Builders of small assembly and machine-tending cells need to pick up, turn and place light parts where dust, fine chips and oil mist would soon wear out an open gripper. They need a pneumatic parallel gripper with a dust cover. Its two fingers open and close together about a fixed centre, and carry jaws that the user makes. It works from ordinary 5/2 valves with flow control, and takes round 4 mm position switches.

It goes into existing machines, so mounting, air and jaw connections are fixed. Positions are from the bore axis and the rear face: x along finger travel, y across it, z forward.

| Target or limit | Value |
|---|---|
| Yearly volume | 5,000 |
| Size, fingers open or closed | within 50 × 33 × 75 mm |
| Mass | 150 g at most |
| Finger travel | 3 mm each |
| Gap between fingers | 14.9 mm closed, 20.9 mm open |
| Force per finger at 5 bar, 20 mm beyond the cover | 30 N closing, 40 N opening |
| Payload | 0.3 kg, gripped with ten times its weight |
| Load along each finger | 98 N |
| Air supply | full stroke from 1 bar; up to 8.5 bar |
| Rate | 180 cycles a minute |
| Repeatability | 0.01 mm |
| Finger clear of the cover | 13 mm at least |

| Connection | Size and place |
|---|---|
| Rear | 17 H9 recess, 2 deep; M4 at (11, 7.5) and (-11, -7.5); 3 H9 pin hole at (11, -6.5) |
| Both broad faces | M4 at x ±12, z 24.5 |
| One narrow side | M4 at y ±8, z 30 |
| Other narrow side | M5 air ports at y 6.5, z 7.5 and y -6.5, z 19 |
| Fingers | 5 thick, 8 wide; M3 threads 4 and 11 from the tip |

---

**What the grip demands**

1. **Closing force sets the cylinder.** The payload needs 0.3 × 9.81 × 10 = 29 N, which agrees with the 30 N closing target. Opening needs 40 N. A cylinder pushes harder than it pulls, so I let the push open the fingers and the pull close them.

2. **The grip point sets the guide.** It lies 20 mm beyond the cover, about 28 mm from the drive point. At 8.5 bar I design for 40 × 8.5 / 5 = 68 N on each finger, or 1.9 N m. I also check one finger taking the whole piston force, as when one jaw touches first.

**Turning the piston's stroke through a right angle**

3. **Two levers, not a wedge.** A 45° wedge also gives equal travel. With friction of 0.1, and 3.5 N of seal drag per finger, it would deliver (37.7 − 3.5) / tan 50.7° = 28 N from a 16 mm bore, short of 30. Levers on 3 mm shafts lose about 5%. Each pivots at x ±10, z 34, with 10 mm from the piston's axis to the pivot and 10.1 mm from pivot to ball centre, so 3 mm of piston gives 3 mm of finger.

4. **Bore 16, rod 8.** The pull area is 201 − 50 = 151 mm², or 75 N at 5 bar. After an estimated 7 N of seal drag and about 6% for linkage friction and changing lever ratio, 32 N remains per finger. A 15 mm bore would leave 27 N. The push of 100 N leaves 44 N, less about 3 N to flex the cover: 41 N.

5. **One roller drives both levers.** A 3 × 6 needle roller is pressed through a 2.5 mm tongue on the rod. Two identical levers face each other, with their forks on opposite sides of the tongue. At 8.5 bar each fork takes 171 / 2 = 85 N. Its prong, 1.13 × 2.4 at the most stressed section, sees 85 × 1.75 / 0.51 = 290 MPa, or 590 in one-sided grip, so the levers are hardened 420 stainless.

6. **The stops lie outside the rated stroke.** The piston has 0.2 mm more at each end to take up linkage play. The cap's boss ends closing; a TPU bumper ends opening and holds the switch magnet on the piston.

**Fingers that slide freely under a tipping load**

7. **Balls, not a plain slide.** On a plain 13.8 mm slide, the tipping reactions would add friction of 0.1 × 2 × 28.3 / 13.8 = 41% of the grip. The 32 N would fall to 23 N. Each finger therefore runs on two rows of six 2 mm balls.

8. **The balls need not recirculate.** They roll half the finger's travel, 1.7 of 3.4 mm. The 13.8 mm races are 1.8 mm longer than six touching balls, and screwed end plates keep the balls in.

9. **Gothic-arch races take load both ways.** The end balls carry about 100 N: 1,920 × 5 / 140 = 69 N upright, through a 45° contact. The estimated pressure is 2,700 MPa in flanks of 1.04 mm radius, and 3,450 MPa if one finger takes everything. At 55 HRC the steel dents from about 3,950 MPa, so guide and fingers are hardened 420. Balls come in grades 0.002 mm apart and are matched to gauged races, which removes the play.

**Keeping dirt out of moving fingers**

10. **A folded rubber boot, not a slotted lid.** A lid would need slots 8.4 mm long for 5 mm fingers, leaving 3.4 mm open. The chloroprene boot grips a groove round the head and one round each finger. Folds of 0.8 mm wall let the fingers move. It is moulded to the closed position.

11. **The finger grooves are the fingers' weakest section.** They leave 3.4 × 6.4 mm with rounded corners. The bending stress is 68 × 21.9 / 10.1 = about 150 MPa, or 330 if one finger takes all 151 N, before any notch effect. Hardened 420 yields only above 1,000 MPa. Fatigue, here and in the levers' forks, must still be worked out.

**A housing that is also the cylinder**

12. **One aluminium body.** A separate cylinder tube would add joints and seals. The 6063-T6 body has a T section: 30.6 mm wide round the bore and 38 mm at the head, to carry the guide. The thinnest wall between bore and switch groove is 1.25 mm, where hoop stress is 0.85 × 8 / 1.25 = 5 MPa.

**Making 5,000 a year**

- Body: sawn from extruded T bar, which saves cutting away the shoulders; then bored, milled and hard anodised. The profile must run straight across the thickness.
- Cap and piston: turned. All their main diameters share one axis.
- Levers, guide and fingers: metal injection moulded, hardened, then ground at the working surfaces. They need draft, even walls and rounded inner corners.
- Lever shafts: cut and chamfered on a header, necked on a lathe, hardened, centreless ground.
- Ball stoppers: stamped from 1 mm stainless strip and countersunk.
- Bumper: injection moulded. Boot: compression moulded over a core that it can stretch off.
- Label: die cut from polyester film.
- Bought: seals, magnet, retaining ring, roller, balls, dowels and screws.

There is no wiring inside. Hose fittings screw into the M5 ports; 1.5 mm drillings lead on to each chamber.

**Assembly and service**

1. Fit the rod seal and dowels to the body.
2. Fit seal, magnet, bumper and roller to the piston, and insert it from the rear. The roller passes through the rod hole.
3. Fit the cap with its gasket, then the retaining ring.
4. Hook each lever over the roller, slide in its shaft and tighten its set screw. Seal the shaft holes' outer ends with silicone.
5. Build guide, fingers, balls and stoppers as a set. Bosses under the fingers catch in the guide's windows, so the set stays together.
6. Lower it onto the dowels and lever tips, and fit four screws.
7. Test for leaks and stroke, then fit boot and label.

For service, the boot peels off and the guide set lifts away after four screws. The cylinder opens from the rear, but the piston comes out only once the levers are off.

**Check against the brief**

| Target | Verdict |
|---|---|
| 5,000 a year | processes chosen for it; not costed |
| Size | met: 43.2 × 29.6 × 67.3 mm closed; about 45 mm wide open |
| Mass | met: about 130 g |
| Travel and gaps | met: 3 mm each, 14.9 to 20.9 mm, inside the stops |
| 30 N closing, 40 N opening | to be tested: estimates are 32 and 41 N |
| Payload | to be tested with the closing force |
| 98 N along a finger | to be tested: adds about 12 N per ball on average, 98 / 12 / cos 45° |
| Full stroke from 1 bar | to be tested: about 3 N per finger is left when opening |
| 8.5 bar | body wall met: 5 MPa, against a yield of at least 160; races to be tested, also in one-sided grip: opening may reach (171 − 7) / 2 × 0.94 − 3 = 74 N per finger, above the 68 N designed for |
| 180 cycles a minute | not yet shown: two 3.4 mm strokes at an assumed 60 mm/s take 0.11 s of 0.33 s, but valve and filling times must be added; boot life to be tested |
| 0.01 mm repeatability | to be tested |
| 13 mm clear finger | met: about 15 mm |
| Connections and switches | connections, switch grooves and a port per chamber for the 5/2 valve met; flow control and switching to be tested |
| Dust, chips and oil mist | to be tested, with the boot's swelling in oil; if chloroprene swells too much, the compound must change, for instance to nitrile |

**Trade-offs and open points**

- Opening force has only about 1 N in hand. A stiffer boot would use it up. If the test falls short, the boot needs a softer compound or the seals less drag.
- One-sided grip at top pressure leaves little over 10% of contact pressure before the races dent, and only if the arch is ground smooth. Ground as narrow flats, its crests would flatten by an estimated 0.001 mm. The 98 N load and the balls' preload must still be added to the sum; if it then passes 3,950 MPa, the balls must be larger or the races longer.
- Matching balls to races takes gauging at assembly.
- The room under the boot is shut, so the boot swells by the 0.17 cm³ that the rod displaces (49.5 mm² × 3.4 mm). Leakage past the rod seal would inflate it further, so it must be measured, or a filtered vent added.
- Only 0.35 mm of metal separates the retaining-ring groove from the switch grooves. It lies outside the pressurised length.
- On its own, the gripper loses its grip when the air is vented, so a part can drop or be thrown. The instructions must therefore call for a pilot-operated check valve in whichever line grips, closing or opening, with a hand release for the trapped air. Like the 5/2 valve, it belongs to the machine's air line and is not part of the gripper. The buyer must still be asked to fit it, and the holding time tested before release.

design.py (build123d, millimetres) builds the pieces and their assembly, and ends with product, the parts list, where each made piece names the folder of its shop programs. Its other words: bodies: what moves as one, the first standing still; joins: how the copies of a body hold; joints: a tree, each at 0 in the pose drawn; flexible: thin and springy; stops: copies that meet at the end of a range; loops: pins that close a linkage; order: each copy with the way it comes from, and how far; show: about six seconds of the product at work; stands: false if it is held, hung or bolted down; mounted: what a wall, door or bench holds; along: threaded on before the wire is fixed; bends: pressed aside as the other moves; yearly: how many are made in a year; spec: the ratings, loads, sizes and flows of such a product; drives: what moves each axis; tools: tool points with their payload.

FILE: design.py
"""Double-acting two-finger parallel air gripper, bore 16, with a dust boot."""

from functools import cache
from math import atan, cos, degrees, hypot, radians, sin, sqrt, tan

from build123d import *


# Main sizes
HEIGHT = 67.3
STROKE = 3  # rated, of the piston and of each finger
OVERTRAVEL = 0.2  # of the piston at each end: it takes up the play of the linkage, so that the fingers grip over the whole stroke
CLOSED_GAP = 14.9
BORE = 16
ROD_HOLE = 8
EDGE = 0.2  # broken edges and countersunk mouths
LEAD_IN = 0.3
DRAFT, SLIDE_DRAFT = 0.5, 0.25  # degrees, on metal injection mouldings: across, and along the raceways
ROOT_R = 0.5  # inside corners of hardened pieces
PITCH = {1.6: 0.35, 2.5: 0.45, 3: 0.5, 4: 0.7, 5: 0.8}  # ISO metric coarse
TAP_DRILL = {1.6: 1.25, 2.5: 2.05, 3: 2.5, 4: 3.3, 5: 4.2}
DRILL_POINT = 140
PILOT_D, PILOT_PAST = 2.8, 0.6  # the drill before the 3 mm reamers, and how much deeper it goes

# Body: a T section with the cylinder below and the lever pocket in its head
BODY_W, BODY_T = 30.6, 23.6
HEAD_W, HEAD_Z = 38, 34.8  # under the boot's skirt
SEAT_Z = 39.5  # the guide's seat, low enough for the guide to clear the boot's folds
BEAD_Z, BEAD_H, BEAD_DEPTH, BEAD_R = 36.2, 1.4, 0.8, 1.5  # groove round the head
RECESS_D, RECESS_DEPTH = 17, 2  # centring recess 17 H9
RING_GROOVE_D, RING_GROOVE_W = 17.8, 1.1  # DIN 472, for a bore of 17
STEP_Z, BORE_END_Z = 4.1, 22
SEAL_LEAD = (0.25, 0.7)  # radial and axial lead-in for the O-rings
ROD_SEAL_Z, ROD_SEAL_D, ROD_SEAL_W, ROD_SEAL_H = 23.2, 11, 2.5, 2.2  # groove for a lip ring 8 x 11 x 2.2
ROD_SEAL_LIP = 0.15  # by which each free lip stands past its face
POCKET_L, POCKET_W, POCKET_R, POCKET_Z = 28.6, 8.2, 2.2, 29
SWITCH_X, SWITCH_Y, SWITCH_D, SWITCH_MOUTH, SWITCH_END = 5.9, 9.7, 4.2, 3, 30  # round 4 mm switches slide in after anodising
SWITCH_DEPTH = SWITCH_END - SWITCH_MOUTH / 2
MOUNT = 4  # all mounting threads are M4
CROSS_X, CROSS_Z, CROSS_D, CROSS_THREAD = 12, 24.5, 3.4, 8
SIDE_Y, SIDE_Z, SIDE_THREAD, SIDE_DRILL = 8, 30, 4.5, 5.7
REAR_HOLES, REAR_THREAD, REAR_DRILL = [(11, 7.5), (-11, -7.5)], 8, 10
LOCATOR_AT, LOCATOR_D, LOCATOR_DEPTH = (11, -6.5), 3, 3  # for the user's dowel, 3 H9
PORT, PORT_THREAD, PORT_DRILL = 5, 4.5, 6  # M5 x 0.8 air ports
OPEN_PORT, CLOSE_PORT = (6.5, 7.5), (-6.5, 19)  # y and z on the left side
DUCT_D, DUCT_Y, DUCT_DEPTH = 1.5, 5.5, 11.5  # from each port's floor into the bore

# Levers: each finger travels as far as the piston
PIVOT_X, PIVOT_Z, PIVOT_D = 10, 34, 3
LEAN = degrees(atan(STROKE / 2 / PIVOT_X))  # to each side of upright
SWING = degrees(atan((STROKE / 2 + OVERTRAVEL) / PIVOT_X))  # the same, at the piston's stops
LONG_ARM = hypot(PIVOT_X, STROKE / 2)
HUB_R, HUB_HALF = 2.8, 3.8
FORK_Y, FORK_TIP, FORK_HALF = 1.4, 11, 2.7
FORK_ROOT, FORK_RELIEF = 8.9, 3.3  # the fork's ground flats run out in this round relief, clear of the roller
TIP_D, TIP_FLAT, NECK_R, ARM_R = 3.96, 1.7, 1.2, 2.1  # ball tip on a tapered arm
SHAFT_D, SHAFT_L, SHAFT_NECK_D, SHAFT_NECK_W = 2.97, 22, 2.3, 2.8
LOCK, LOCK_L, LOCK_Y = 2.5, 4, 6.6  # set screws on the shafts
ROLLER_D, ROLLER_L, ROLLER_HOLE, FORK_SLOT = 3, 6, 2.97, 3.04  # pressed down onto an anvil; even 0.6 off centre it clears the rod seal's lip
ROLLER_Z = PIVOT_Z - STROKE / 2

# Cap and piston, each measured from its own rear face
RING_T = 1
CAP_Z = RECESS_DEPTH + RING_T
CAP_FLANGE_D, CAP_FLANGE_T, CAP_D, CAP_T = 16.9, 1, 15.9, 3.7
CAP_BOSS_D, CAP_H = 8, 5.3  # the boss stops the closing stroke
GASKET, GASKET_GROOVE = (14, 1), (14.4, 1.7, 1.3)  # O-ring; its groove's root, start and width
PISTON_Z = CAP_Z + CAP_H + OVERTRAVEL
PISTON_D, PISTON_T, ROD_D = 15.88, 4.8, 7.94
PISTON_SEAL, PISTON_GROOVE = (13, 1.5), (13.3, 1.4, 2)  # O-ring, squeezed 10%; its groove's root, start and width
MAGNET_D, MAGNET_BORE, MAGNET_T, MAGNET_HUB = 14.5, 10, 4, 9.9
BUMPER_D, BUMPER_BORE, BUMPER_T = 13, 7, 1.5
BUMPER_Z = BORE_END_Z - STROKE - OVERTRAVEL - BUMPER_T - PISTON_Z
ROLLER_H = ROLLER_Z - PISTON_Z
TONGUE_T, TONGUE_FROM, PISTON_L = 2.5, ROLLER_H - 3.8, ROLLER_H + 3
ROD_TIP_D, ROD_LEAD = 7, 1  # the flats' sharp edges pass clear of the rod seal's lip, and a cone then spreads it

# Guide, measured from its seat. The grip at 8.5 bar puts 105 N on the end balls: 2700 MPa in the arched raceways,
# and 3450 MPa if one finger takes the whole piston; at 55 HRC they dent from 3950.
GUIDE_H, GUIDE_R, GUIDE_EDGE = 7.5, 1, 0.45  # the chamfered top edge lies under the boot's folds
CHANNEL_W, CHANNEL_Z = 9.4, 3
BALL_D, BALL_Y, RACE_Z, BALLS, BALL_PITCH = 2, 4.4, 5.7, 6, 2.2
RACE_R, RACE_CONTACT, RACE_SPAN = 1.04, 45, (17, 95)  # gothic arch: each flank's radius, contact angle and ends, in degrees
RACE_DEPTH = 1.2  # from the ball's centre to the floor of the grease groove between the flanks
WINDOW_L, WINDOW_W = 9.6, 6  # for the levers; their ends catch the fingers' bosses while the guide is off the body
BOLT, BOLT_L, BOLT_X, BOLT_Y, BOLT_GRIP = 2.5, 8, 13.5, 8.7, 4
BOLT_HOLE, BOLT_BORE, BOLT_THREAD, BOLT_DRILL = 2.9, 4.8, 4.8, 5.6
DOWEL_D, DOWEL_L, DOWEL_Y, DOWEL_IN = 3, 6, 8.5, 3.5
DOWEL_PRESS, DOWEL_SLIP = 2.97, 3.03  # in the body and in the guide
CORE_X, CORE_L, CORE_W, CORE_DEPTH = 6.4, 7, 3.6, 5.5  # pockets that even out the rails' walls

# Finger, measured from the underside of its slide, on the axis of its socket
FLOOR_GAP = 0.2  # between slide and channel
FINGER_X, FINGER_Z = PIVOT_X - STROKE / 2, SEAT_Z + CHANNEL_Z + FLOOR_GAP
FINGER_H = HEIGHT - FINGER_Z
FINGER_RACE_Z = SEAT_Z + RACE_Z - FINGER_Z
SLIDE_IN, SLIDE_OUT, SLIDE_W, SLIDE_H = -7, 6.8, 8.2, 4.6  # long enough for the balls to roll half the stroke
STEM_T, STEM_W, STEM_R = 5, 8, 0.4
STEM_X = (CLOSED_GAP + STEM_T) / 2 - FINGER_X
JAW, JAW_FIRST, JAW_PITCH = 3, 4, 7  # M3 threads for the user's jaws
JAW_HOLES = [FINGER_H - JAW_FIRST - k * JAW_PITCH for k in range(2)]
SOCKET_D, SOCKET_DEPTH = 4, 3.6
BOSS_D, BOSS_H = 5.6, 1.2  # round the socket, down into the guide's window: it also locates the finger while the balls go in
LIP_Z, LIP_H, LIP_DEPTH, LIP_R = 50.4, 1.2, 0.8, 0.3  # groove for the boot, above the rear face
LIP_CORNER = 1.5  # of the groove's root in plan, so that the stretched lip presses all round
LINES, LINE_PITCH, LINE_W, LINE_DEPTH = 35, 0.4, 0.24, 0.06  # fine serration of the jaw faces
STOPPER_T, STOPPER_W, STOPPER_H, STOPPER_EAR, STOPPER_R = 1, 8.2, 4.4, 4.75, 0.5  # the ears pass down the channel
SCREW, SCREW_L, SCREW_Y, SCREW_HEAD, SCREW_HOLE, SCREW_SINK = 1.6, 3, 1.65, 2.8, 1.8, 3
SCREW_THREAD, SCREW_DRILL = 2.6, 3.2

# Boot, measured from its rim. It is moulded as the closed fingers hold it; the open ones push its dished ends out straight
# In a bellows compound of 50 Shore A its deep folds hold each open finger back with 3 N, and the lips stay seated in their grooves.
BOOT_Z = 33.5
BOOT_L, BOOT_W, SKIRT_L, SKIRT_W = 43.2, 29.6, 40, 26
BOOT_R, SHOULDER_R, STEP_R, RIM_R = 1.2, 0.7, 1, 0.4
SKIRT_H, FLARE_H, SHOULDER_H, CROWN_H = 3.7, 7.4, 15.5, 18.8
END_LEAN, END_DISH = 0.4, (0.9, 1.7)  # the ends lean in, and are dished: at the flare, at the crown
END_DROOP, MIDDLE_DIP = 1.9, 0.4  # the fingers hold the crown up; it sinks beyond and between them
ARCH_X = [k * (BOOT_L + 1) / 8 for k in range(-4, 5)]  # sections of the arched top
BOOT_WALL, FOLD_WALL = 0.9, 0.8  # the folds as thin as the mould fills
BEAD_STRETCH, LIP_STRETCH = 0.2, 0.5  # bead and lips are moulded this much tight a side
FOLD_X = [(4.7, 4.7), (16.8, 16.4)]  # inner and outer fold: at the shoulder, at the crown
FOLD_TIP_X = 10.8
FOLD_W, FOLD_FLOOR, FOLD_LIP, FOLD_TIP_W = 2.5, 1.1, 0.5, 1
FOLD_DEPTH = [(0.9, 1.7, 3.5), (0.9, 1.5, 2.9)]  # inner and outer fold: at the tip, the shoulder and the crown
SEAM_W, SEAM_H = 0.25, 0.1  # the parting's fine ridge, up both ends and over the crown
COLLAR_X, COLLAR_L, COLLAR_W = 10.6, 10, 10.4  # thicker rubber round each finger
SQUEEZE = 0.1  # of bead and lips by each flank of their grooves

LABEL_W, LABEL_L, LABEL_T, LABEL_R, LABEL_Z = 8.4, 32, 0.1, 2, 16.4  # blank film between the switch grooves

BASE = (Align.CENTER, Align.CENTER, Align.MIN)
HANGING = (Align.CENTER, Align.CENTER, Align.MAX)
SIDES = (1, -1)


def point_length(d):
    return d / 2 / tan(radians(DRILL_POINT / 2))


def turned(profile):
    """The solid of revolution about Z with this outline of (radius, z)."""
    with BuildPart(mode=Mode.PRIVATE) as solid:
        with BuildSketch(Plane.XZ) as half:
            Polygon(*profile, align=None)
        revolve(half.sketch, axis=Axis.Z)
    return solid.part


@cache
def blind_hole(d, depth, drill=None, drilled=None, flat=False, mouth=EDGE):
    """A countersunk hole down from z = 0, threaded or reamed to depth; the drill goes on beyond."""
    drill, drilled = drill or d, drilled or depth
    wall = [(d / 2, -depth)] + ([(drill / 2, -depth), (drill / 2, -drilled)] if drill < d else [])
    return turned([(0, 0), (d / 2 + mouth, 0), (d / 2, -mouth), *wall, (0, -drilled - (0 if flat else point_length(drill)))])


def tapped_hole(size, thread, drilled, flat=False):
    return blind_hole(size, thread, TAP_DRILL[size], drilled, flat)


def dowel_hole(d, depth):
    return blind_hole(d, depth, PILOT_D, depth + PILOT_PAST, mouth=LEAD_IN)


def ground_bore(d, depth, stock):
    """A bore down from z = 0 with a lead-in, less its stock for grinding."""
    mouth = d / 2 + LEAD_IN
    return turned([(0, stock), (mouth + stock, stock), (d / 2 - stock, -LEAD_IN - stock), (d / 2 - stock, -depth), (0, -depth)])


def slide_draft(run):
    return abs(run) * tan(radians(SLIDE_DRAFT))


def toward(way, flank, angle):
    return Vector(way * cos(radians(angle)), flank * sin(radians(angle)))


def flank_centre(side, opening, z, flank):
    """(y, z) of the centre of a raceway's upper (flank 1) or lower (-1) arc."""
    return Vector(side * BALL_Y, z) - toward(side * opening, flank, RACE_CONTACT) * (RACE_R - BALL_D / 2)


def raceway(side, opening, z, x, stock):
    """One raceway's section at x, sunk outward (opening 1, guide) or inward (-1, finger)."""
    way = side * opening
    upper, lower = ([flank_centre(side, opening, z, flank) + toward(way, flank, angle) * (RACE_R - stock)
                     for angle in (RACE_SPAN[0], RACE_CONTACT, RACE_SPAN[1])] for flank in SIDES)
    with BuildSketch(Plane.YZ.offset(x), mode=Mode.PRIVATE) as section:
        with BuildLine():
            ThreePointArc(upper)
            Line(upper[-1], lower[-1])
            ThreePointArc(lower[::-1])
            ThreePointArc(lower[0], (side * BALL_Y + way * (RACE_DEPTH - min(stock, stock / 3)), z), upper[0])
        make_face()
    return section.sketch


def raceways(opening, z, parting, stock):
    """Both raceways along X. The blank's have stock, which is thickest where the mould parts."""
    reach = HEAD_W / 2 + 1
    with BuildPart(mode=Mode.PRIVATE) as grooves:
        for side in SIDES:
            if stock:
                loft([raceway(side, opening, z, parting + run, stock + 0.04 - slide_draft(run)) for run in (-reach, 0, reach)], ruled=True)
            else:
                extrude(raceway(side, opening, z, parting, 0), amount=reach, both=True)
    return grooves.part


def raceway_mouths(opening, z, x, outward):
    """The lead-ins of both raceways, where they end at x."""
    with BuildPart(mode=Mode.PRIVATE) as mouths:
        for side in SIDES:
            loft([raceway(side, opening, z, x - outward * inset, inset - LEAD_IN) for inset in (0, 2 * LEAD_IN)])
    return mouths.part


def drafted_bar(stations, parting, width, z0, z1, way, radius=0):
    """A bar along X that narrows (way -1) or widens (1) away from the parting."""
    sections = []
    for x in stations:
        grow = 2 * way * slide_draft(x - parting)
        with BuildSketch(Plane.YZ.offset(x), mode=Mode.PRIVATE) as section:
            with Locations((0, (z0 + z1) / 2)):
                RectangleRounded(width + grow, z1 - z0 + grow, radius) if radius else Rectangle(width + grow, z1 - z0 + grow)
        sections.append(section.sketch)
    with BuildPart(mode=Mode.PRIVATE) as bar:
        loft(sections, ruled=True)
    return bar.part


def body_section(stock=0.0):
    """The T of the extruded bar, as (x, z), with stock on the rear face and the seat."""
    half = [(BODY_W / 2, -stock), (BODY_W / 2, HEAD_Z), (HEAD_W / 2, HEAD_Z), (HEAD_W / 2, SEAT_Z + stock)]
    return half + [(-x, z) for x, z in reversed(half)]


def make_body():
    cylinder = turned([
        (0, 0), (RECESS_D / 2 + LEAD_IN, 0), (RECESS_D / 2, LEAD_IN), (RECESS_D / 2, RECESS_DEPTH),
        (RING_GROOVE_D / 2, RECESS_DEPTH), (RING_GROOVE_D / 2, RECESS_DEPTH + RING_GROOVE_W), (RECESS_D / 2, RECESS_DEPTH + RING_GROOVE_W),
        (RECESS_D / 2, STEP_Z), (BORE / 2 + SEAL_LEAD[0], STEP_Z), (BORE / 2, STEP_Z + SEAL_LEAD[1]), (BORE / 2, BORE_END_Z),
        (ROD_HOLE / 2 + LEAD_IN, BORE_END_Z), (ROD_HOLE / 2, BORE_END_Z + LEAD_IN), (ROD_HOLE / 2, ROD_SEAL_Z),
        (ROD_SEAL_D / 2, ROD_SEAL_Z), (ROD_SEAL_D / 2, ROD_SEAL_Z + ROD_SEAL_W), (ROD_HOLE / 2, ROD_SEAL_Z + ROD_SEAL_W),
        (ROD_HOLE / 2, POCKET_Z), (0, POCKET_Z)])
    seat = Plane.XY.offset(SEAT_Z)
    with BuildPart() as body:
        with BuildSketch(Plane.XZ):
            Polygon(*body_section(), align=None)
        extrude(amount=BODY_T / 2, both=True)
        chamfer([e for e in body.edges() if abs(abs(e.center().Y) - BODY_T / 2) < 1e-6], EDGE)
        # Cylinder, with its ring groove and rod seal groove
        add(cylinder, mode=Mode.SUBTRACT)
        # Lever pocket
        with BuildSketch(seat):
            RectangleRounded(POCKET_L, POCKET_W, POCKET_R)
        extrude(amount=POCKET_Z - SEAT_Z, mode=Mode.SUBTRACT)
        chamfer(min(body.faces().sort_by(Axis.Z)[-1].inner_wires(), key=lambda w: w.length).edges(), LEAD_IN)
        # Groove for the boot's bead
        with BuildSketch(Plane.XY.offset(BEAD_Z)):
            Rectangle(HEAD_W + 2, BODY_T + 2)
            RectangleRounded(HEAD_W - 2 * BEAD_DEPTH, BODY_T - 2 * BEAD_DEPTH, BEAD_R, mode=Mode.SUBTRACT)
        extrude(amount=BEAD_H, mode=Mode.SUBTRACT)
        # Switch grooves: drilled from the rear, then opened to the broad faces
        with GridLocations(2 * SWITCH_X, 2 * SWITCH_Y, 2, 2):
            add(turned([(0, 0), (SWITCH_D / 2, 0), (SWITCH_D / 2, SWITCH_DEPTH), (0, SWITCH_DEPTH + point_length(SWITCH_D))]), mode=Mode.SUBTRACT)
        for side in SIDES:
            with BuildSketch(Plane.XZ.offset(side * SWITCH_Y)):
                with GridLocations(2 * SWITCH_X, 0, 2, 1):
                    SlotOverall(2 * SWITCH_END, SWITCH_MOUTH, rotation=90)
            extrude(amount=side * SWITCH_D, mode=Mode.SUBTRACT)
        # Broad faces: mounting holes and lever shaft holes
        with BuildSketch(Plane.XZ):
            with Locations(*[(side * CROSS_X, CROSS_Z) for side in SIDES]):
                Circle(CROSS_D / 2)
        extrude(amount=BODY_T, both=True, mode=Mode.SUBTRACT)
        for face in SIDES:
            with Locations(*[Plane((side * CROSS_X, face * BODY_T / 2, CROSS_Z), z_dir=(0, face, 0)) for side in SIDES]):
                add(blind_hole(MOUNT, CROSS_THREAD, flat=True), mode=Mode.SUBTRACT)
            with Locations(*[Plane((side * PIVOT_X, face * BODY_T / 2, PIVOT_Z), z_dir=(0, face, 0)) for side in SIDES]):
                add(blind_hole(PIVOT_D, BODY_T / 2, flat=True, mouth=LEAD_IN), mode=Mode.SUBTRACT)
        # Right side: mounting threads
        with Locations(*[Plane((BODY_W / 2, side * SIDE_Y, SIDE_Z), z_dir=(1, 0, 0)) for side in SIDES]):
            add(tapped_hole(MOUNT, SIDE_THREAD, SIDE_DRILL), mode=Mode.SUBTRACT)
        # Left side: air ports and their ducts
        for y, z in (OPEN_PORT, CLOSE_PORT):
            with Locations(Plane((-BODY_W / 2, y, z), z_dir=(-1, 0, 0))):
                add(tapped_hole(PORT, PORT_THREAD, PORT_DRILL, flat=True), mode=Mode.SUBTRACT)
            with Locations(Plane((-BODY_W / 2, DUCT_Y if y > 0 else -DUCT_Y, z), z_dir=(-1, 0, 0))):
                Cylinder(DUCT_D / 2, DUCT_DEPTH, align=HANGING, mode=Mode.SUBTRACT)
        # Rear face: mounting threads and locating hole
        with Locations(*[Plane((x, y, 0), z_dir=(0, 0, -1)) for x, y in REAR_HOLES]):
            add(tapped_hole(MOUNT, REAR_THREAD, REAR_DRILL), mode=Mode.SUBTRACT)
        with Locations(Plane((*LOCATOR_AT, 0), z_dir=(0, 0, -1))):
            add(dowel_hole(LOCATOR_D, LOCATOR_DEPTH), mode=Mode.SUBTRACT)
        # Seat: guide screws, set screws and dowels
        with Locations(seat):
            with GridLocations(2 * BOLT_X, 2 * BOLT_Y, 2, 2):
                add(tapped_hole(BOLT, BOLT_THREAD, BOLT_DRILL), mode=Mode.SUBTRACT)
            with Locations(*[(side * PIVOT_X, side * LOCK_Y) for side in SIDES]):
                add(blind_hole(LOCK, SEAT_Z - PIVOT_Z, flat=True), mode=Mode.SUBTRACT)
            with GridLocations(0, 2 * DOWEL_Y, 1, 2):
                add(dowel_hole(DOWEL_PRESS, DOWEL_IN), mode=Mode.SUBTRACT)
    return body.part


def groove_profile(outer, groove):
    root, start, width = groove
    return [(outer / 2, start), (root / 2, start), (root / 2, start + width), (outer / 2, start + width)]


def make_cap():
    with BuildPart() as cap:
        with BuildSketch(Plane.XZ):
            Polygon((0, 0), (CAP_FLANGE_D / 2, 0), (CAP_FLANGE_D / 2, CAP_FLANGE_T), (CAP_D / 2, CAP_FLANGE_T),
                    *groove_profile(CAP_D, GASKET_GROOVE), (CAP_D / 2, CAP_T - LEAD_IN), (CAP_D / 2 - LEAD_IN, CAP_T),
                    (CAP_BOSS_D / 2, CAP_T), (CAP_BOSS_D / 2, CAP_H - LEAD_IN), (CAP_BOSS_D / 2 - LEAD_IN, CAP_H), (0, CAP_H), align=None)
        revolve(axis=Axis.Z)
    return cap.part


def make_piston():
    with BuildPart() as piston:
        with BuildSketch(Plane.XZ):
            Polygon((0, 0), (PISTON_D / 2 - LEAD_IN, 0), (PISTON_D / 2, LEAD_IN), *groove_profile(PISTON_D, PISTON_GROOVE),
                    (PISTON_D / 2, PISTON_T - LEAD_IN), (PISTON_D / 2 - LEAD_IN, PISTON_T), (MAGNET_HUB / 2, PISTON_T),
                    (MAGNET_HUB / 2, BUMPER_Z - LEAD_IN), (MAGNET_HUB / 2 - LEAD_IN, BUMPER_Z),
                    *groove_profile(ROD_D, (BUMPER_BORE, BUMPER_Z, BUMPER_T))[1:],
                    (ROD_D / 2, TONGUE_FROM - EDGE - ROD_LEAD), (ROD_TIP_D / 2, TONGUE_FROM - EDGE),
                    (ROD_TIP_D / 2, PISTON_L - LEAD_IN), (ROD_TIP_D / 2 - LEAD_IN, PISTON_L), (0, PISTON_L), align=None)
        revolve(axis=Axis.Z)
        # Flats for the levers' forks
        with Locations(*[(0, side * (TONGUE_T + ROD_D) / 2, TONGUE_FROM) for side in SIDES]):
            Box(2 * ROD_D, ROD_D, PISTON_L, align=BASE, mode=Mode.SUBTRACT)
        # Seat of the needle roller
        with Locations(*[Plane((0, side * TONGUE_T / 2, ROLLER_H), z_dir=(0, side, 0)) for side in SIDES]):
            add(blind_hole(ROLLER_HOLE, TONGUE_T, flat=True, mouth=LEAD_IN), mode=Mode.SUBTRACT)
    return piston.part


def make_bumper():
    with BuildPart() as bumper:
        with BuildSketch():
            Circle(BUMPER_D / 2)
            Circle(BUMPER_BORE / 2, mode=Mode.SUBTRACT)
        extrude(amount=BUMPER_T)
    return bumper.part


def make_lever(stock=0.0):
    """Pivot on Y at the origin, ball tip up, fork toward -X. With stock: the moulded blank."""
    ball_r = TIP_D / 2 + stock
    with BuildPart() as lever:
        # Hub
        with BuildSketch(Plane.XZ, mode=Mode.PRIVATE) as hub:
            Circle(HUB_R)
        for side in SIDES:
            extrude(hub.sketch, amount=HUB_HALF, dir=(0, side, 0), taper=DRAFT)
        # Long arm with its ball
        with BuildSketch(Plane.XZ):
            Polygon((0, 0), (ARM_R, 0), (NECK_R, LONG_ARM - 1), (0, LONG_ARM - 1), align=None)
        revolve(axis=Axis.Z)
        with Locations((0, 0, LONG_ARM)):
            Sphere(ball_r)
        with Locations((0, 0, LONG_ARM + TIP_FLAT)):
            Box(TIP_D, TIP_D, TIP_D, align=BASE, mode=Mode.SUBTRACT)
        # Short arm with its fork
        with BuildSketch(Plane.XZ.offset(-FORK_Y)) as arm:
            Polygon((0, -FORK_HALF), (0, FORK_HALF), (-FORK_TIP, FORK_HALF), (-FORK_TIP, -FORK_HALF), align=None)
            fillet(arm.vertices().group_by(Axis.X)[0], ROOT_R)
            with Locations((-FORK_ROOT, 0)):
                Rectangle(FORK_TIP, FORK_SLOT - 2 * stock, align=(Align.MAX, Align.CENTER), mode=Mode.SUBTRACT)
                Circle(FORK_RELIEF / 2, mode=Mode.SUBTRACT)
            chamfer([v for v in arm.vertices().group_by(Axis.X)[0] if abs(v.Y) < FORK_SLOT * 0.6], LEAD_IN + stock)
        extrude(amount=FORK_Y - HUB_HALF)
        # Pivot bore
        with Locations(*[Plane((0, side * HUB_HALF, 0), z_dir=(0, side, 0)) for side in SIDES]):
            add(ground_bore(PIVOT_D, HUB_HALF + 1, stock), mode=Mode.SUBTRACT)
    return lever.part


def make_lever_shaft():
    """Along Z about its middle, with a neck for the set screw."""
    r, end = SHAFT_D / 2, SHAFT_L / 2
    with BuildPart() as shaft:
        with BuildSketch(Plane.XZ):
            Polygon((0, -end), (r - LEAD_IN, -end), (r, LEAD_IN - end), *groove_profile(SHAFT_D, (SHAFT_NECK_D, LOCK_Y - SHAFT_NECK_W / 2, SHAFT_NECK_W)),
                    (r, end - LEAD_IN), (r - LEAD_IN, end), (0, end), align=None)
        revolve(axis=Axis.Z)
    return shaft.part


def make_guide(stock=0.0):
    """With stock: the moulded blank, before its seat, raceways and dowel holes are ground."""
    seat = Plane.XY.offset(-stock)
    with BuildPart() as guide:
        with BuildSketch(seat):
            RectangleRounded(HEAD_W, BODY_T, GUIDE_R)
        extrude(amount=GUIDE_H + stock, taper=DRAFT)
        chamfer(guide.faces().sort_by(Axis.Z)[-1].edges(), GUIDE_EDGE)
        # Channel and raceways
        add(drafted_bar((-HEAD_W / 2 - 1, 0, HEAD_W / 2 + 1), 0, CHANNEL_W, CHANNEL_Z, GUIDE_H + 1, 1, ROOT_R), mode=Mode.SUBTRACT)
        add(raceways(1, RACE_Z, 0, stock), mode=Mode.SUBTRACT)
        for end in SIDES:
            add(raceway_mouths(1, RACE_Z, end * HEAD_W / 2, end), mode=Mode.SUBTRACT)
        # Windows for the levers
        with BuildSketch(seat):
            with GridLocations(2 * PIVOT_X, 0, 2, 1):
                SlotOverall(WINDOW_L, WINDOW_W)
        extrude(amount=CHANNEL_Z + stock, taper=DRAFT, mode=Mode.SUBTRACT)
        # Core pockets
        with BuildSketch(seat):
            with GridLocations(2 * CORE_X, 2 * BOLT_Y, 2, 2):
                RectangleRounded(CORE_L, CORE_W, GUIDE_R)
        extrude(amount=CORE_DEPTH + stock, taper=DRAFT, mode=Mode.SUBTRACT)
        fillet([e for f in guide.faces().filter_by(Plane.XY) if abs(f.center().Z - CORE_DEPTH) < 1e-3 for e in f.edges()], ROOT_R)
        # Screw and dowel holes
        with Locations((0, 0, GUIDE_H)):
            with GridLocations(2 * BOLT_X, 2 * BOLT_Y, 2, 2):
                CounterBoreHole(BOLT_HOLE / 2, BOLT_BORE / 2, GUIDE_H - BOLT_GRIP)
        with Locations(*[Plane((0, side * DOWEL_Y, 0), z_dir=(0, 0, -1)) for side in SIDES]):
            add(ground_bore(DOWEL_SLIP, GUIDE_H, stock), mode=Mode.SUBTRACT)
    return guide.part


def make_finger(stock=0.0):
    """The outer end toward +X. With stock: the moulded blank, before drilling and grinding."""
    lip = LIP_Z - FINGER_Z
    with BuildPart() as finger:
        # Stem
        with Locations((STEM_X, 0, SLIDE_H - 1)):
            Box(STEM_T, STEM_W, FINGER_H - SLIDE_H + 1, align=BASE)
        fillet(finger.edges().filter_by(Axis.Z) + finger.edges().group_by(Axis.Z)[-1], STEM_R)
        # Groove for the boot's lip
        with BuildSketch(Plane.XY.offset(lip)):
            with Locations((STEM_X, 0)):
                Rectangle(2 * STEM_T, 2 * STEM_W)
                RectangleRounded(STEM_T - 2 * LIP_DEPTH, STEM_W - 2 * LIP_DEPTH, LIP_CORNER, mode=Mode.SUBTRACT)
        extrude(amount=LIP_H, mode=Mode.SUBTRACT)
        fillet([e for flank in finger.faces().filter_by(Plane.XY) for root in flank.inner_wires() for e in root.edges()], LIP_R)
        # Serration
        with BuildSketch(Plane.XZ):
            for side in SIDES:
                x = STEM_X + side * STEM_T / 2
                with Locations(*[(x, FINGER_H - (k + 2) * LINE_PITCH) for k in range(LINES)]):
                    Polygon((-side * LINE_DEPTH, 0), (side * LINE_DEPTH / 4, -LINE_W * 5 / 8), (side * LINE_DEPTH / 4, LINE_W * 5 / 8), align=None)
        extrude(amount=STEM_W, both=True, mode=Mode.SUBTRACT)
        # Slide with its raceways
        add(drafted_bar((SLIDE_IN, STEM_X, SLIDE_OUT), STEM_X, SLIDE_W, 0, SLIDE_H, -1))
        with BuildSketch(Plane.XZ):
            with Locations((STEM_X, SLIDE_H)):
                Rectangle(STEM_T + 2 * ROOT_R, 2 * ROOT_R)
            with Locations(*[(STEM_X + side * (STEM_T / 2 + ROOT_R), SLIDE_H + ROOT_R) for side in SIDES]):
                Circle(ROOT_R, mode=Mode.SUBTRACT)
        extrude(amount=STEM_W / 2 - STEM_R, both=True)
        add(raceways(-1, FINGER_RACE_Z, STEM_X, stock), mode=Mode.SUBTRACT)
        add(raceway_mouths(-1, FINGER_RACE_Z, SLIDE_OUT, 1), mode=Mode.SUBTRACT)
        # Boss, and socket for the lever's ball
        with BuildSketch(Plane.XY.offset(EDGE)):
            Circle(BOSS_D / 2)
        extrude(amount=-BOSS_H - EDGE, taper=DRAFT)
        with Locations(Pos(0, 0, -BOSS_H) * Rot(180, 0, 0)):
            add(ground_bore(SOCKET_D, BOSS_H + SOCKET_DEPTH, stock), mode=Mode.SUBTRACT)
        fillet([e for e in finger.edges().filter_by(GeomType.CIRCLE) if (e.arc_center - Vector(0, 0, SOCKET_DEPTH)).length < 1e-3], ROOT_R)
        if not stock:
            # Threads for the jaws and the stoppers
            with Locations(*[Plane((STEM_X + side * STEM_T / 2, 0, z), z_dir=(side, 0, 0)) for side in SIDES for z in JAW_HOLES]):
                add(blind_hole(JAW, STEM_T - 1, flat=True), mode=Mode.SUBTRACT)
            with Locations(*[Plane((x, side * SCREW_Y, FINGER_RACE_Z), z_dir=(x, 0, 0)) for x in (SLIDE_IN, SLIDE_OUT) for side in SIDES]):
                add(tapped_hole(SCREW, SCREW_THREAD, SCREW_DRILL), mode=Mode.SUBTRACT)
    return finger.part


def stopper_outline():
    """A plate with an ear that reaches past the centre of each row of balls."""
    w, h, ear = STOPPER_W / 2, STOPPER_H / 2, STOPPER_EAR - STOPPER_W / 2
    half = [(w, -h), (w, -ear), (STOPPER_EAR, 0), (w, ear), (w, h)]
    return half + [(-x, -y) for x, y in half]


def make_ball_stopper():
    with BuildPart() as stopper:
        with BuildSketch() as plate:
            Polygon(*stopper_outline(), align=None)
            fillet(plate.vertices(), STOPPER_R)
        extrude(amount=STOPPER_T)
        with Locations(*[(side * SCREW_Y, 0, STOPPER_T) for side in SIDES]):
            CounterSinkHole(SCREW_HOLE / 2, SCREW_SINK / 2, counter_sink_angle=90)
    return stopper.part


def boot_plan(z, length, width, dish, radius):
    """The boot's outline at one height: straight sides, dished ends."""
    with BuildSketch(Plane.XY.offset(z), mode=Mode.PRIVATE) as plan:
        with BuildLine():
            for side in SIDES:
                a, b = (side * length / 2, -side * width / 2), (side * length / 2, side * width / 2)
                Line((-a[0], a[1]), a)
                ThreePointArc(a, (side * (length / 2 - dish), 0), b) if dish else Line(a, b)
        make_face()
        fillet(plan.vertices(), radius)
    return plan.sketch


def crown_height(x):
    return CROWN_H - END_DROOP * (2 * x / BOOT_L) ** 4 - MIDDLE_DIP * max(0, 1 - (x / FOLD_TIP_X) ** 2) ** 2


def arch_radius(x):
    rise = crown_height(x) - SHOULDER_H
    return ((BOOT_W / 2) ** 2 + rise ** 2) / (2 * rise)


def arch(x, inset):
    """The section under the boot's top at x."""
    radius, half = arch_radius(x) - inset, BOOT_W / 2 + 1
    top = crown_height(x) - inset
    eaves = top - radius + sqrt(radius ** 2 - half ** 2)
    with BuildSketch(Plane.YZ.offset(x), mode=Mode.PRIVATE) as section:
        with BuildLine():
            ThreePointArc((-half, eaves), (0, top), (half, eaves))
            Polyline((half, eaves), (half, -2), (-half, -2), (-half, eaves))
        make_face()
    return section.sketch


def arched(rows, inset):
    """A loft through plans, topped by the boot's arch."""
    plans, arches = [boot_plan(*row) for row in rows], [arch(x, inset) for x in ARCH_X]
    with BuildPart(mode=Mode.PRIVATE) as hood:
        loft(plans, ruled=True)
        loft(arches, mode=Mode.INTERSECT)
    return hood.part


def fold_section(at, across, inward, width, depth, wall, slant):
    """A fold's V with rounded lips and floor; with wall, the ridge that it makes inside the boot."""
    size = width / FOLD_W
    floor, lip = FOLD_FLOOR / 2 * size, FOLD_LIP * size
    flank = (width / 2 - floor) / depth
    if wall:
        half = [(width / 2 + slant * wall * hypot(1, flank), 0), (floor + slant * wall * (hypot(1, flank) - flank), depth + wall)]
    else:
        half = [(width / 2 + 1.3 * lip, -0.8 * lip), (width / 2 - flank * lip * 0.7, lip * 0.7), (floor, depth)]
    corners = [Vector(at) + Vector(across) * u + Vector(inward) * v for u, v in half + [(-u, v) for u, v in reversed(half)]]
    section = Face(Wire.make_polygon(corners))
    for radius, places in ((floor + 0.8 * wall, (1, 2)),) if wall else ((2 * lip, (1, 4)), (floor, (2, 3))):
        section = section.fillet_2d(radius, [section.vertices().sort_by_distance(corners[k])[0] for k in places])
    return section.outer_wire()


def fold(places, depths, wall):
    """One fold: up the front from the tip of its V, over the arch and down the back."""
    shoulder_x, crown_x = places
    slope = BOOT_W / 2 / arch_radius(shoulder_x)
    mitre = sqrt((1 - slope) / (1 + slope))
    slant = hypot(1, (shoulder_x - FOLD_TIP_X) / (SHOULDER_H - FLARE_H))
    top, fall = crown_height(crown_x), crown_height(crown_x + 0.5) - crown_height(crown_x - 0.5)
    tip_depth, shoulder_depth, crown_depth = depths

    def on_arch(t):
        """t runs from -1 at the front shoulder to 1 at the back one."""
        blend = lambda at_crown, at_shoulder: at_crown + (at_shoulder - at_crown) * t * t
        return fold_section((blend(crown_x, shoulder_x), t * BOOT_W / 2, blend(top, SHOULDER_H)), (1, 0, blend(fall, 0)), (0, -t, -blend(1, mitre)),
                            FOLD_W, blend(crown_depth, shoulder_depth), wall, blend(1, slant))

    faces = []
    for side in SIDES:
        tip_at = (FOLD_TIP_X + (shoulder_x - FOLD_TIP_X) / 30, side * BOOT_W / 2, FLARE_H - 1.3 * wall)
        tip = fold_section(tip_at, (1, 0, 0), (0, -side, 0.8), FOLD_TIP_W, tip_depth, wall, slant)
        runs = Solid.make_loft([tip, on_arch(side)], ruled=True), Solid.make_loft([on_arch(side * t) for t in (1, 0.5, 0)])
        faces += [Face(tip), *[face for run in runs for face in run.faces() if face.geom_type != GeomType.PLANE]]
    return Solid(Shell(faces)).fix()


def folds(wall=0.0):
    right = [fold(places, depths, wall) for places, depths in zip(FOLD_X, FOLD_DEPTH)]
    return right + [f.mirror(Plane.YZ) for f in right]


def seam_outline(rows):
    """The boot's middle section, grown by the height of the seam."""
    end = [(length / 2 - dish + SEAM_H, max(z, 2 * RIM_R)) for z, length, _, dish, _ in rows]
    crown = [(x, crown_height(x) + SEAM_H) for x in ARCH_X]
    with BuildSketch(Plane.XZ, mode=Mode.PRIVATE) as outline:
        Polygon(*end, *[(-x, z) for x, z in reversed(end)], align=None)
        with BuildLine():
            Spline(*crown)
            Polyline(crown[-1], (ARCH_X[-1], 0), (ARCH_X[0], 0), crown[0])
        make_face(mode=Mode.INTERSECT)
        fillet([v for v in outline.vertices() if v.Y > SHOULDER_H], SHOULDER_R + SEAM_H)
    return outline.sketch


@cache
def boot_skin():
    """The boot's outer form, solid."""
    rows = [(0, SKIRT_L, SKIRT_W, 0, BOOT_R), (SKIRT_H, SKIRT_L, SKIRT_W, 0, BOOT_R), (FLARE_H, BOOT_L, BOOT_W, END_DISH[0], BOOT_R),
            (CROWN_H + 1, BOOT_L - 2 * END_LEAN, BOOT_W, END_DISH[1], BOOT_R)]
    hood, seam, grooves = arched(rows, 0), seam_outline(rows), folds()
    with BuildPart(mode=Mode.PRIVATE) as skin:
        add(hood)
        fillet(skin.faces().sort_by(Axis.Z)[-1].edges(), SHOULDER_R)
        for z, radius in ((FLARE_H, STEP_R), (SKIRT_H, STEP_R), (0, RIM_R)):
            fillet([e for e in skin.edges() if e.bounding_box().size.Z < 1e-3 and abs(e.center().Z - z) < 1e-3], radius)
        extrude(seam, amount=SEAM_W / 2, both=True)
        for groove in grooves:
            add(groove, mode=Mode.SUBTRACT)
    return skin.part


@cache
def boot_room():
    """The room inside the boot, with the fingers' openings: the shape of the mould's core."""
    bead, lip, w = BEAD_Z - BOOT_Z, LIP_Z - BOOT_Z, 2 * BOOT_WALL
    hollow = arched([(-1, HEAD_W, BODY_T, 0, EDGE), (bead + BEAD_H + 0.2, HEAD_W, BODY_T, 0, EDGE),
                     (FLARE_H + 0.4, BOOT_L - w, BOOT_W - w, END_DISH[0], 0.4),
                     (CROWN_H + 1, BOOT_L - 2 * END_LEAN - w, BOOT_W - w, END_DISH[1], 0.4)], BOOT_WALL)
    ridges = folds(FOLD_WALL)
    stems = [(side * (FINGER_X + STEM_X), 0) for side in SIDES]
    with BuildPart(mode=Mode.PRIVATE) as room:
        add(hollow)
        for ridge in ridges:
            add(ridge, mode=Mode.SUBTRACT)
        # Bead
        with BuildSketch(Plane.XY.offset(bead - SQUEEZE)) as ring:
            Rectangle(BOOT_L, BOOT_W)
            RectangleRounded(HEAD_W - 2 * (BEAD_DEPTH + BEAD_STRETCH), BODY_T - 2 * (BEAD_DEPTH + BEAD_STRETCH), BEAD_R, mode=Mode.SUBTRACT)
        extrude(ring.sketch, amount=BEAD_H + 2 * SQUEEZE, mode=Mode.SUBTRACT)
        # Collars, lips and openings
        with Locations(*[(side * COLLAR_X, 0, lip - SQUEEZE) for side in SIDES]):
            Box(COLLAR_L, COLLAR_W, CROWN_H, align=BASE, mode=Mode.SUBTRACT)
        with BuildSketch(Plane.XY.offset(lip - SQUEEZE)) as lips:
            with Locations(*stems):
                RectangleRounded(STEM_T - 2 * (LIP_DEPTH + LIP_STRETCH), STEM_W - 2 * (LIP_DEPTH + LIP_STRETCH), LIP_CORNER - LIP_STRETCH)
        extrude(lips.sketch, amount=LIP_H + 2 * SQUEEZE)
        with BuildSketch(Plane.XY.offset(lip + LIP_H + SQUEEZE)) as openings:
            with Locations(*stems):
                RectangleRounded(STEM_T, STEM_W, STEM_R)
        extrude(openings.sketch, amount=CROWN_H - lip)
    return room.part


def make_boot():
    skin, room = boot_skin(), boot_room()
    with BuildPart() as boot:
        add(skin)
        add(room, mode=Mode.SUBTRACT)
    return boot.part


def make_label():
    with BuildPart() as label:
        with BuildSketch():
            RectangleRounded(LABEL_W, LABEL_L, LABEL_R)
        extrude(amount=LABEL_T)
    return label.part


# Bought parts


def make_o_ring(bore, cord):
    with BuildPart() as ring:
        Torus((bore + cord) / 2, cord / 2)
    return ring.part


def make_rod_seal():
    """Lip ring 8 x 11 x 2.2, drawn free; its lips face the pressure, toward -Z."""
    inner, outer = ROD_HOLE / 2, ROD_SEAL_D / 2
    with BuildPart() as seal:
        with BuildSketch(Plane.XZ):
            Polygon((inner + 0.05, ROD_SEAL_H), (inner + 0.05, 1.3), (inner - ROD_SEAL_LIP, 0.3), (inner + 0.3, 0), ((inner + outer) / 2, 1),
                    (outer - 0.3, 0), (outer + ROD_SEAL_LIP, 0.3), (outer - 0.05, 1.3), (outer - 0.05, ROD_SEAL_H), align=None)
        revolve(axis=Axis.Z)
    return seal.part


def make_magnet():
    with BuildPart() as magnet:
        with BuildSketch():
            Circle(MAGNET_D / 2)
            Circle(MAGNET_BORE / 2, mode=Mode.SUBTRACT)
        extrude(amount=MAGNET_T)
    return magnet.part


def make_retaining_ring():
    """DIN 472, 17 x 1, as it sits in its groove."""
    with BuildPart() as ring:
        with BuildSketch():
            Circle(RING_GROOVE_D / 2)
            with Locations((0, -0.4)):
                Circle(RING_GROOVE_D / 2 - 1.7, mode=Mode.SUBTRACT)
            with PolarLocations(6.8, 2, -115, 100):
                Circle(1.6)
                Circle(0.85, mode=Mode.SUBTRACT)
            Polygon((0, 0), (-2.6, -10), (2.6, -10), align=None, mode=Mode.SUBTRACT)
        extrude(amount=RING_T)
    return ring.part


def make_pin(d, length, end):
    with BuildPart() as pin:
        Cylinder(d / 2, length, align=BASE)
        chamfer(pin.edges().filter_by(GeomType.CIRCLE), end)
    return pin.part


def make_ball():
    with BuildPart() as ball:
        Sphere(BALL_D / 2)
    return ball.part


def make_guide_screw():
    """ISO 4762, M2.5."""
    with BuildPart() as screw:
        Cylinder(4.5 / 2, BOLT, align=BASE)
        Cylinder(BOLT / 2, BOLT_L, align=HANGING)
        chamfer(screw.edges().group_by(Axis.Z)[-1], EDGE)
        chamfer(screw.edges().group_by(Axis.Z)[0], LEAD_IN)
        with BuildSketch(Plane.XY.offset(BOLT)):
            RegularPolygon(2 / 2, 6, major_radius=False)
        extrude(amount=-1.4, mode=Mode.SUBTRACT)
    return screw.part


def make_set_screw():
    """ISO 4026, M2.5."""
    with BuildPart() as screw:
        Cylinder(LOCK / 2, LOCK_L, align=HANGING)
        chamfer(screw.edges().group_by(Axis.Z)[0], LEAD_IN)
        with BuildSketch():
            RegularPolygon(1.3 / 2, 6, major_radius=False)
        extrude(amount=-1.2, mode=Mode.SUBTRACT)
    return screw.part


def make_stopper_screw():
    """Countersunk precision screw M1.6 with a cross recess; its top face is z = 0."""
    with BuildPart() as screw:
        with BuildSketch(Plane.XZ):
            Polygon((0, 0), (0, -SCREW_L), (SCREW / 2 - EDGE, -SCREW_L), (SCREW / 2, EDGE - SCREW_L), (SCREW / 2, (SCREW - SCREW_SINK) / 2),
                    (SCREW_HEAD / 2, (SCREW_HEAD - SCREW_SINK) / 2), (SCREW_HEAD / 2, 0), align=None)
        revolve(axis=Axis.Z)
        for plane in (Plane.XZ, Plane.YZ):
            with BuildSketch(plane):
                Polygon((-0.85, 0), (-0.3, -0.8), (0.3, -0.8), (0.85, 0), align=None)
            extrude(amount=0.2, both=True, mode=Mode.SUBTRACT)
    return screw.part

# Places. The left half of the mechanism is the right half turned about the bore.
HALVES = [Rot(0, 0, 0), Rot(0, 0, 180)]
PISTON_AT = Pos(0, 0, PISTON_Z)
FINGER_AT = [half * Pos(FINGER_X, 0, FINGER_Z) for half in HALVES]
STOPPER_AT = [at * Plane((x, 0, FINGER_RACE_Z), x_dir=(0, 1, 0), z_dir=(x, 0, 0)).location for at in FINGER_AT for x in (SLIDE_IN, SLIDE_OUT)]
BALL_AT = [at * Pos((SLIDE_IN + SLIDE_OUT) / 2 + (k - (BALLS - 1) / 2) * BALL_PITCH, side * BALL_Y, FINGER_RACE_Z) for at in FINGER_AT for side in SIDES for k in range(BALLS)]

if __name__ == "__main__":
    lever, shaft, finger, stopper, ball = make_lever(), make_lever_shaft(), make_finger(), make_ball_stopper(), make_ball()
    dowel, guide_screw, set_screw, stopper_screw = make_pin(DOWEL_D, DOWEL_L, LEAD_IN), make_guide_screw(), make_set_screw(), make_stopper_screw()
    assembly = Compound(children=[
        Location() * make_body(),  # Body-1
        Pos(0, 0, CAP_Z) * make_cap(),  # Cap-1
        Pos(0, 0, CAP_Z + GASKET_GROOVE[1] + GASKET_GROOVE[2] / 2) * make_o_ring(*GASKET),  # Cap gasket-1
        Pos(0, 0, RECESS_DEPTH) * make_retaining_ring(),  # Retaining ring-1
        Pos(0, 0, ROD_SEAL_Z + ROD_SEAL_W - ROD_SEAL_H) * make_rod_seal(),  # Rod seal-1
        PISTON_AT * make_piston(),  # Piston-1
        PISTON_AT * Pos(0, 0, PISTON_GROOVE[1] + PISTON_GROOVE[2] / 2) * make_o_ring(*PISTON_SEAL),  # Piston seal-1
        PISTON_AT * Pos(0, 0, PISTON_T) * make_magnet(),  # Magnet-1
        PISTON_AT * Pos(0, 0, BUMPER_Z) * make_bumper(),  # Bumper-1
        Pos(0, ROLLER_L / 2, ROLLER_Z) * Rot(90, 0, 0) * make_pin(ROLLER_D, ROLLER_L, EDGE),  # Needle roller-1
        *[half * Pos(PIVOT_X, 0, PIVOT_Z) * Rot(0, -LEAN, 0) * lever for half in HALVES],  # Lever
        *[half * Pos(PIVOT_X, 0, PIVOT_Z) * Rot(-90, 0, 0) * shaft for half in HALVES],  # Lever shaft
        *[half * Pos(PIVOT_X, LOCK_Y, PIVOT_Z + SHAFT_NECK_D / 2 + LOCK_L) * set_screw for half in HALVES],  # Set screw
        *[half * Pos(0, DOWEL_Y, SEAT_Z - DOWEL_IN) * dowel for half in HALVES],  # Dowel
        Pos(0, 0, SEAT_Z) * make_guide(),  # Guide-1
        *[half * Pos(BOLT_X, side * BOLT_Y, SEAT_Z + BOLT_GRIP) * guide_screw for half in HALVES for side in SIDES],  # Guide screw
        *[at * finger for at in FINGER_AT],  # Finger
        *[at * ball for at in BALL_AT],  # Ball
        *[at * stopper for at in STOPPER_AT],  # Ball stopper
        *[at * Pos(side * SCREW_Y, 0, STOPPER_T) * stopper_screw for at in STOPPER_AT for side in SIDES],  # Stopper screw
        Pos(0, 0, BOOT_Z) * make_boot(),  # Boot-1
        Pos(0, -BODY_T / 2, LABEL_Z) * Rot(90, 0, 0) * make_label(),  # Label-1
    ])


def copies(name, first, count):
    return [f"{name}-{k}" for k in range(first, first + count)]


def finger_steps(n, side):
    """Finger n drops into the channel with its boss in the window; its balls go in from the end, then its outer stopper."""
    out, back = [side, 0, 0], [-side, 0, 0]
    return [
        {"group": f"finger {n}", "steps": [
            {"put": [f"Finger-{n}"]},
            {"put": [f"Ball stopper-{2 * n - 1}"], "from": back, "travel": 5},
            {"put": copies("Stopper screw", 4 * n - 3, 2), "from": back, "travel": 6}]},
        {"put": [f"@finger {n}"], "from": UP, "travel": 10},
        *[{"put": [f"Ball-{k}", f"Ball-{k + BALLS}"], "from": out, "travel": 20} for k in range(2 * BALLS * (n - 1) + 1, 2 * BALLS * n - BALLS + 1)],
        {"put": [f"Ball stopper-{2 * n}"], "from": out, "travel": 8},
        {"put": copies("Stopper screw", 4 * n - 1, 2), "from": out, "travel": 10}]


def lever_steps(n, side):
    """Lever n is hooked over the roller at a slant and swung down; shaft and set screw follow."""
    swing = 30
    slant = radians(LEAN + swing)
    return [
        {"put": [f"Lever-{n}"], "turn": {"at": [0, 0, ROLLER_Z], "axis": [0, -side, 0], "angle": swing},
         "path": [[side * 2.3 * cos(slant), 0, 2.3 * sin(slant)], [0, 0, 15]]},
        {"put": [f"Lever shaft-{n}"], "from": [0, side, 0], "travel": 26},
        {"put": [f"Set screw-{n}"], "from": UP, "travel": 8}]


def finger_body(n):
    return [f"Finger-{n}", *copies("Ball stopper", 2 * n - 1, 2), *copies("Stopper screw", 4 * n - 3, 4), *copies("Ball", 2 * BALLS * (n - 1) + 1, 2 * BALLS)]


UP, DOWN, ACROSS = [0, 0, 1], [0, 0, -1], [0, 1, 0]
HANDS = [(1, 1, "right"), (2, -1, "left")]
GRIP_Z = BOOT_Z + CROWN_H + 20
TOP_BAR, TOP_GRIP = 8.5, 68
STEEL, SINTERED_GREY = "stainless steel 420", "#96918c stainless steel"

# Supply: air at up to 8.5 bar from an outside 5/2 valve; venting it stops the drive. The rear port opens the fingers, the forward port closes them.
# Bore, rod, seals, levers and raceways are greased at assembly. The seals drag about 7 N: the fingers start at 0.5 bar and run the whole stroke from 1.
# At 5 bar the piston pushes 100 N and pulls 75 N: 50 N and 38 N a finger, rated 40 N and 30 N after seals, levers and boot.
# The room under the boot is shut, and the boot swells by the 0.17 cm3 that the rod displaces.
# The four wells at the lever shafts' ends are caulked with silicone, which is left undrawn
# There is no electric part; the magnet works optional switches in the body's grooves.
product = {
    "name": "Parallel air gripper with dust boot",
    "yearly": 5000,
    "pieces": {
        "Body": {"folder": "body", "material": "aluminium 6063-T6", "finish": "anodised aluminium"},
        "Cap": {"folder": "cap", "material": "aluminium 6061-T6", "finish": "anodised aluminium"},
        "Piston": {"folder": "piston", "material": "stainless steel 303", "finish": "stainless steel"},
        "Bumper": {"folder": "bumper", "material": "TPU", "finish": "#c9a24a plastic"},
        "Lever": {"folder": "lever", "material": STEEL, "finish": SINTERED_GREY},
        "Lever shaft": {"folder": "lever_shaft", "material": STEEL, "finish": "stainless steel"},
        "Guide": {"folder": "guide", "material": STEEL, "finish": SINTERED_GREY},
        "Finger": {"folder": "finger", "material": STEEL, "finish": SINTERED_GREY},
        "Ball stopper": {"folder": "ball_stopper", "material": "stainless steel 304", "finish": "stainless steel"},
        "Boot": {"folder": "boot", "material": "rubber CR", "finish": "black rubber"},  # 50 Shore A
        "Label": {"folder": "label", "material": "PET", "finish": "white plastic"},
        "Cap gasket": {"bought": "ORING 14x1", "material": "rubber NBR"},
        "Piston seal": {"bought": "ORING 13x1.5", "material": "rubber NBR"},
        "Rod seal": {"bought": "pneumatic rod lip seal 8 x 11 x 2.2, NBR", "material": "rubber NBR", "finish": "black rubber", "grams": 0.1},
        # The magnet is ferrite powder bonded in synthetic rubber
        "Magnet": {"bought": "rubber-bonded ring magnet 14.5 x 10 x 4, axial", "material": "ferrite", "finish": "dark brown plastic", "grams": 1.3},
        "Retaining ring": {"bought": "internal circlip DIN 472 17x1, nickel plated", "material": "spring steel", "finish": "nickel", "grams": 0.7, "flexible": True},
        "Needle roller": {"bought": "needle roller 3 x 6, hardened and ground", "material": "bearing steel 100Cr6", "finish": "steel", "grams": 0.33},
        "Ball": {"bought": "BALL 2"},  # in grades 0.002 apart; guide and fingers are gauged first, and take the grade that leaves no play
        "Dowel": {"bought": "ISO2338 3x6"},
        "Guide screw": {"bought": "ISO4762 M2.5x8"},
        "Set screw": {"bought": "ISO4026 M2.5x4"},
        "Stopper screw": {"bought": "countersunk cross-recess precision screw M1.6x3, head 2.8", "material": "steel", "finish": "zinc steel", "grams": 0.05,
                          "threads": [{"male": True, "d": SCREW, "pitch": PITCH[SCREW], "from": [0, 0, (SCREW - SCREW_SINK) / 2], "to": [0, 0, -SCREW_L]}]},
    },
    "bodies": {
        "frame": ["Body-1"],
        "piston": ["Piston-1", "Piston seal-1", "Magnet-1", "Bumper-1", "Needle roller-1"],
        **{f"{hand} lever": [f"Lever-{n}"] for n, _, hand in HANDS},
        **{f"{hand} finger": finger_body(n) for n, _, hand in HANDS},
    },
    # All fourteen screws are also held by medium threadlocker
    "joins": [["Needle roller-1", "Piston-1", "press"], ["Dowel-1", "Body-1", "press"], ["Dowel-2", "Body-1", "press"],
              ["Retaining ring-1", "Body-1", "snap"], ["Boot-1", "Body-1", "snap"], ["Bumper-1", "Piston-1", "snap"], ["Label-1", "Body-1", "glue"]],
    "joints": [
        # The piston can also twist about 3 degrees between the forks
        {"name": "piston", "type": "slide", "on": "frame", "moves": "piston", "at": [0, 0, PISTON_Z], "axis": UP, "range": [-OVERTRAVEL, STROKE + OVERTRAVEL]},
        *[{"name": f"{hand} lever", "type": "hinge", "on": "frame", "moves": f"{hand} lever", "at": [side * PIVOT_X, 0, PIVOT_Z], "axis": [0, side, 0],
           "range": [LEAN - SWING, LEAN + SWING]} for _, side, hand in HANDS],
        *[{"name": f"{hand} finger", "type": "slide", "on": "frame", "moves": f"{hand} finger", "at": [side * FINGER_X, 0, SEAT_Z + RACE_Z], "axis": [side, 0, 0],
           "range": [STROKE / 2 + way * LONG_ARM * sin(radians(SWING)) for way in (-1, 1)]} for _, side, hand in HANDS],
    ],
    "stops": [{"joint": "piston", "at": -OVERTRAVEL, "between": ["Piston-1", "Cap-1"]},
              {"joint": "piston", "at": STROKE + OVERTRAVEL, "between": ["Bumper-1", "Body-1"]}],
    "loops": [
        *[{"between": [f"{hand} lever", "piston"], "type": "slot", "at": [0, side * (FORK_Y + ROLLER_L / 2) / 2, ROLLER_Z], "axis": ACROSS,
           "along": [side * cos(radians(LEAN)), 0, sin(radians(LEAN))]} for _, side, hand in HANDS],
        # Each of these slots is a round socket with the lever's ball in it
        *[{"between": [f"{hand} finger", f"{hand} lever"], "type": "slot", "at": [side * FINGER_X, 0, PIVOT_Z + PIVOT_X], "axis": ACROSS, "along": UP} for _, side, hand in HANDS],
    ],
    "bends": [["Boot-1", "Finger-1"], ["Boot-1", "Finger-2"]],
    # Rated and peak are the push at 5 and 8.5 bar; the pull, which closes the fingers, is 75 N and 128 N
    "drives": [{"joint": "piston", "by": ["Body-1", "Piston-1"], "rated": 100, "peak": 170, "speed": 60, "brake": False}],
    # Both fingers share the payload, through jaws that the user makes
    "tools": [{"on": "Finger-1", "at": [0, 0, GRIP_Z], "payload_kg": 0.3}],
    "order": [
        {"put": ["Body-1"]},
        {"put": ["Rod seal-1"], "from": DOWN, "travel": 30},
        {"put": ["Dowel-1", "Dowel-2"], "from": UP, "travel": 8},
        {"group": "piston", "steps": [
            {"put": ["Piston-1"]},
            {"put": ["Piston seal-1"], "from": DOWN, "travel": 8},
            {"put": ["Magnet-1"], "from": UP, "travel": 25},
            {"put": ["Bumper-1"], "from": UP, "travel": 22},
            {"put": ["Needle roller-1"], "from": ACROSS, "travel": 10}]},
        {"put": ["@piston"], "from": DOWN, "travel": 40},
        {"group": "cap", "steps": [{"put": ["Cap-1"]}, {"put": ["Cap gasket-1"], "from": UP, "travel": 8}]},
        {"put": ["@cap"], "from": DOWN, "travel": 12},
        {"put": ["Retaining ring-1"], "from": DOWN, "travel": 6},
        *[step for n, side, _ in HANDS for step in lever_steps(n, side)],
        {"group": "guide", "steps": [{"put": ["Guide-1"]}, *[step for n, side, _ in HANDS for step in finger_steps(n, side)]]},
        {"put": ["@guide"], "from": UP, "travel": 15},
        {"put": copies("Guide screw", 1, 4), "from": UP, "travel": 30},
        {"put": ["Boot-1"], "from": UP, "travel": 40},
        {"put": ["Label-1"], "from": [0, -1, 0], "travel": 10},
    ],
    "show": [{"move": {"piston": to}, "seconds": 1} for to in (STROKE, 0) * 3],
    "stands": False,
    "mounted": ["Body-1"],
    "spec": {
        "size": [BOOT_L, BOOT_W, HEIGHT],
        "grams": 130,
        "mates": [["Body-1", "M5"], ["Body-1", "M4"], ["Finger-1", "M3"], ["Finger-2", "M3"]],
        "work": [{"drive": "piston", "by": "fluid", "out": f"{hand} finger", "travel": STROKE, "newtons": 40, "rated": 100} for _, _, hand in HANDS],
        "flows": [{"of": "air", "bar": TOP_BAR, "in": [1 - BODY_W / 2, *port], "out": [-BORE / 2 + 1, 0, port[1] + rise], "bore": 1} for port, rise in ((OPEN_PORT, 0), (CLOSE_PORT, 1))],
        # Top pressure, the grip that it gives at the jaws, and the rated load along each finger
        "loads": [{"in": "Body-1", "bar": TOP_BAR},
                  *[{"on": f"Finger-{n}", "newtons": TOP_GRIP, "way": [-side, 0, 0], "at": [side * (FINGER_X + STEM_X), 0, GRIP_Z]} for n, side, _ in HANDS],
                  *[{"on": f"Finger-{n}", "newtons": 98, "way": DOWN, "at": [side * (FINGER_X + STEM_X), 0, HEIGHT]} for n, side, _ in HANDS]],
    },
}
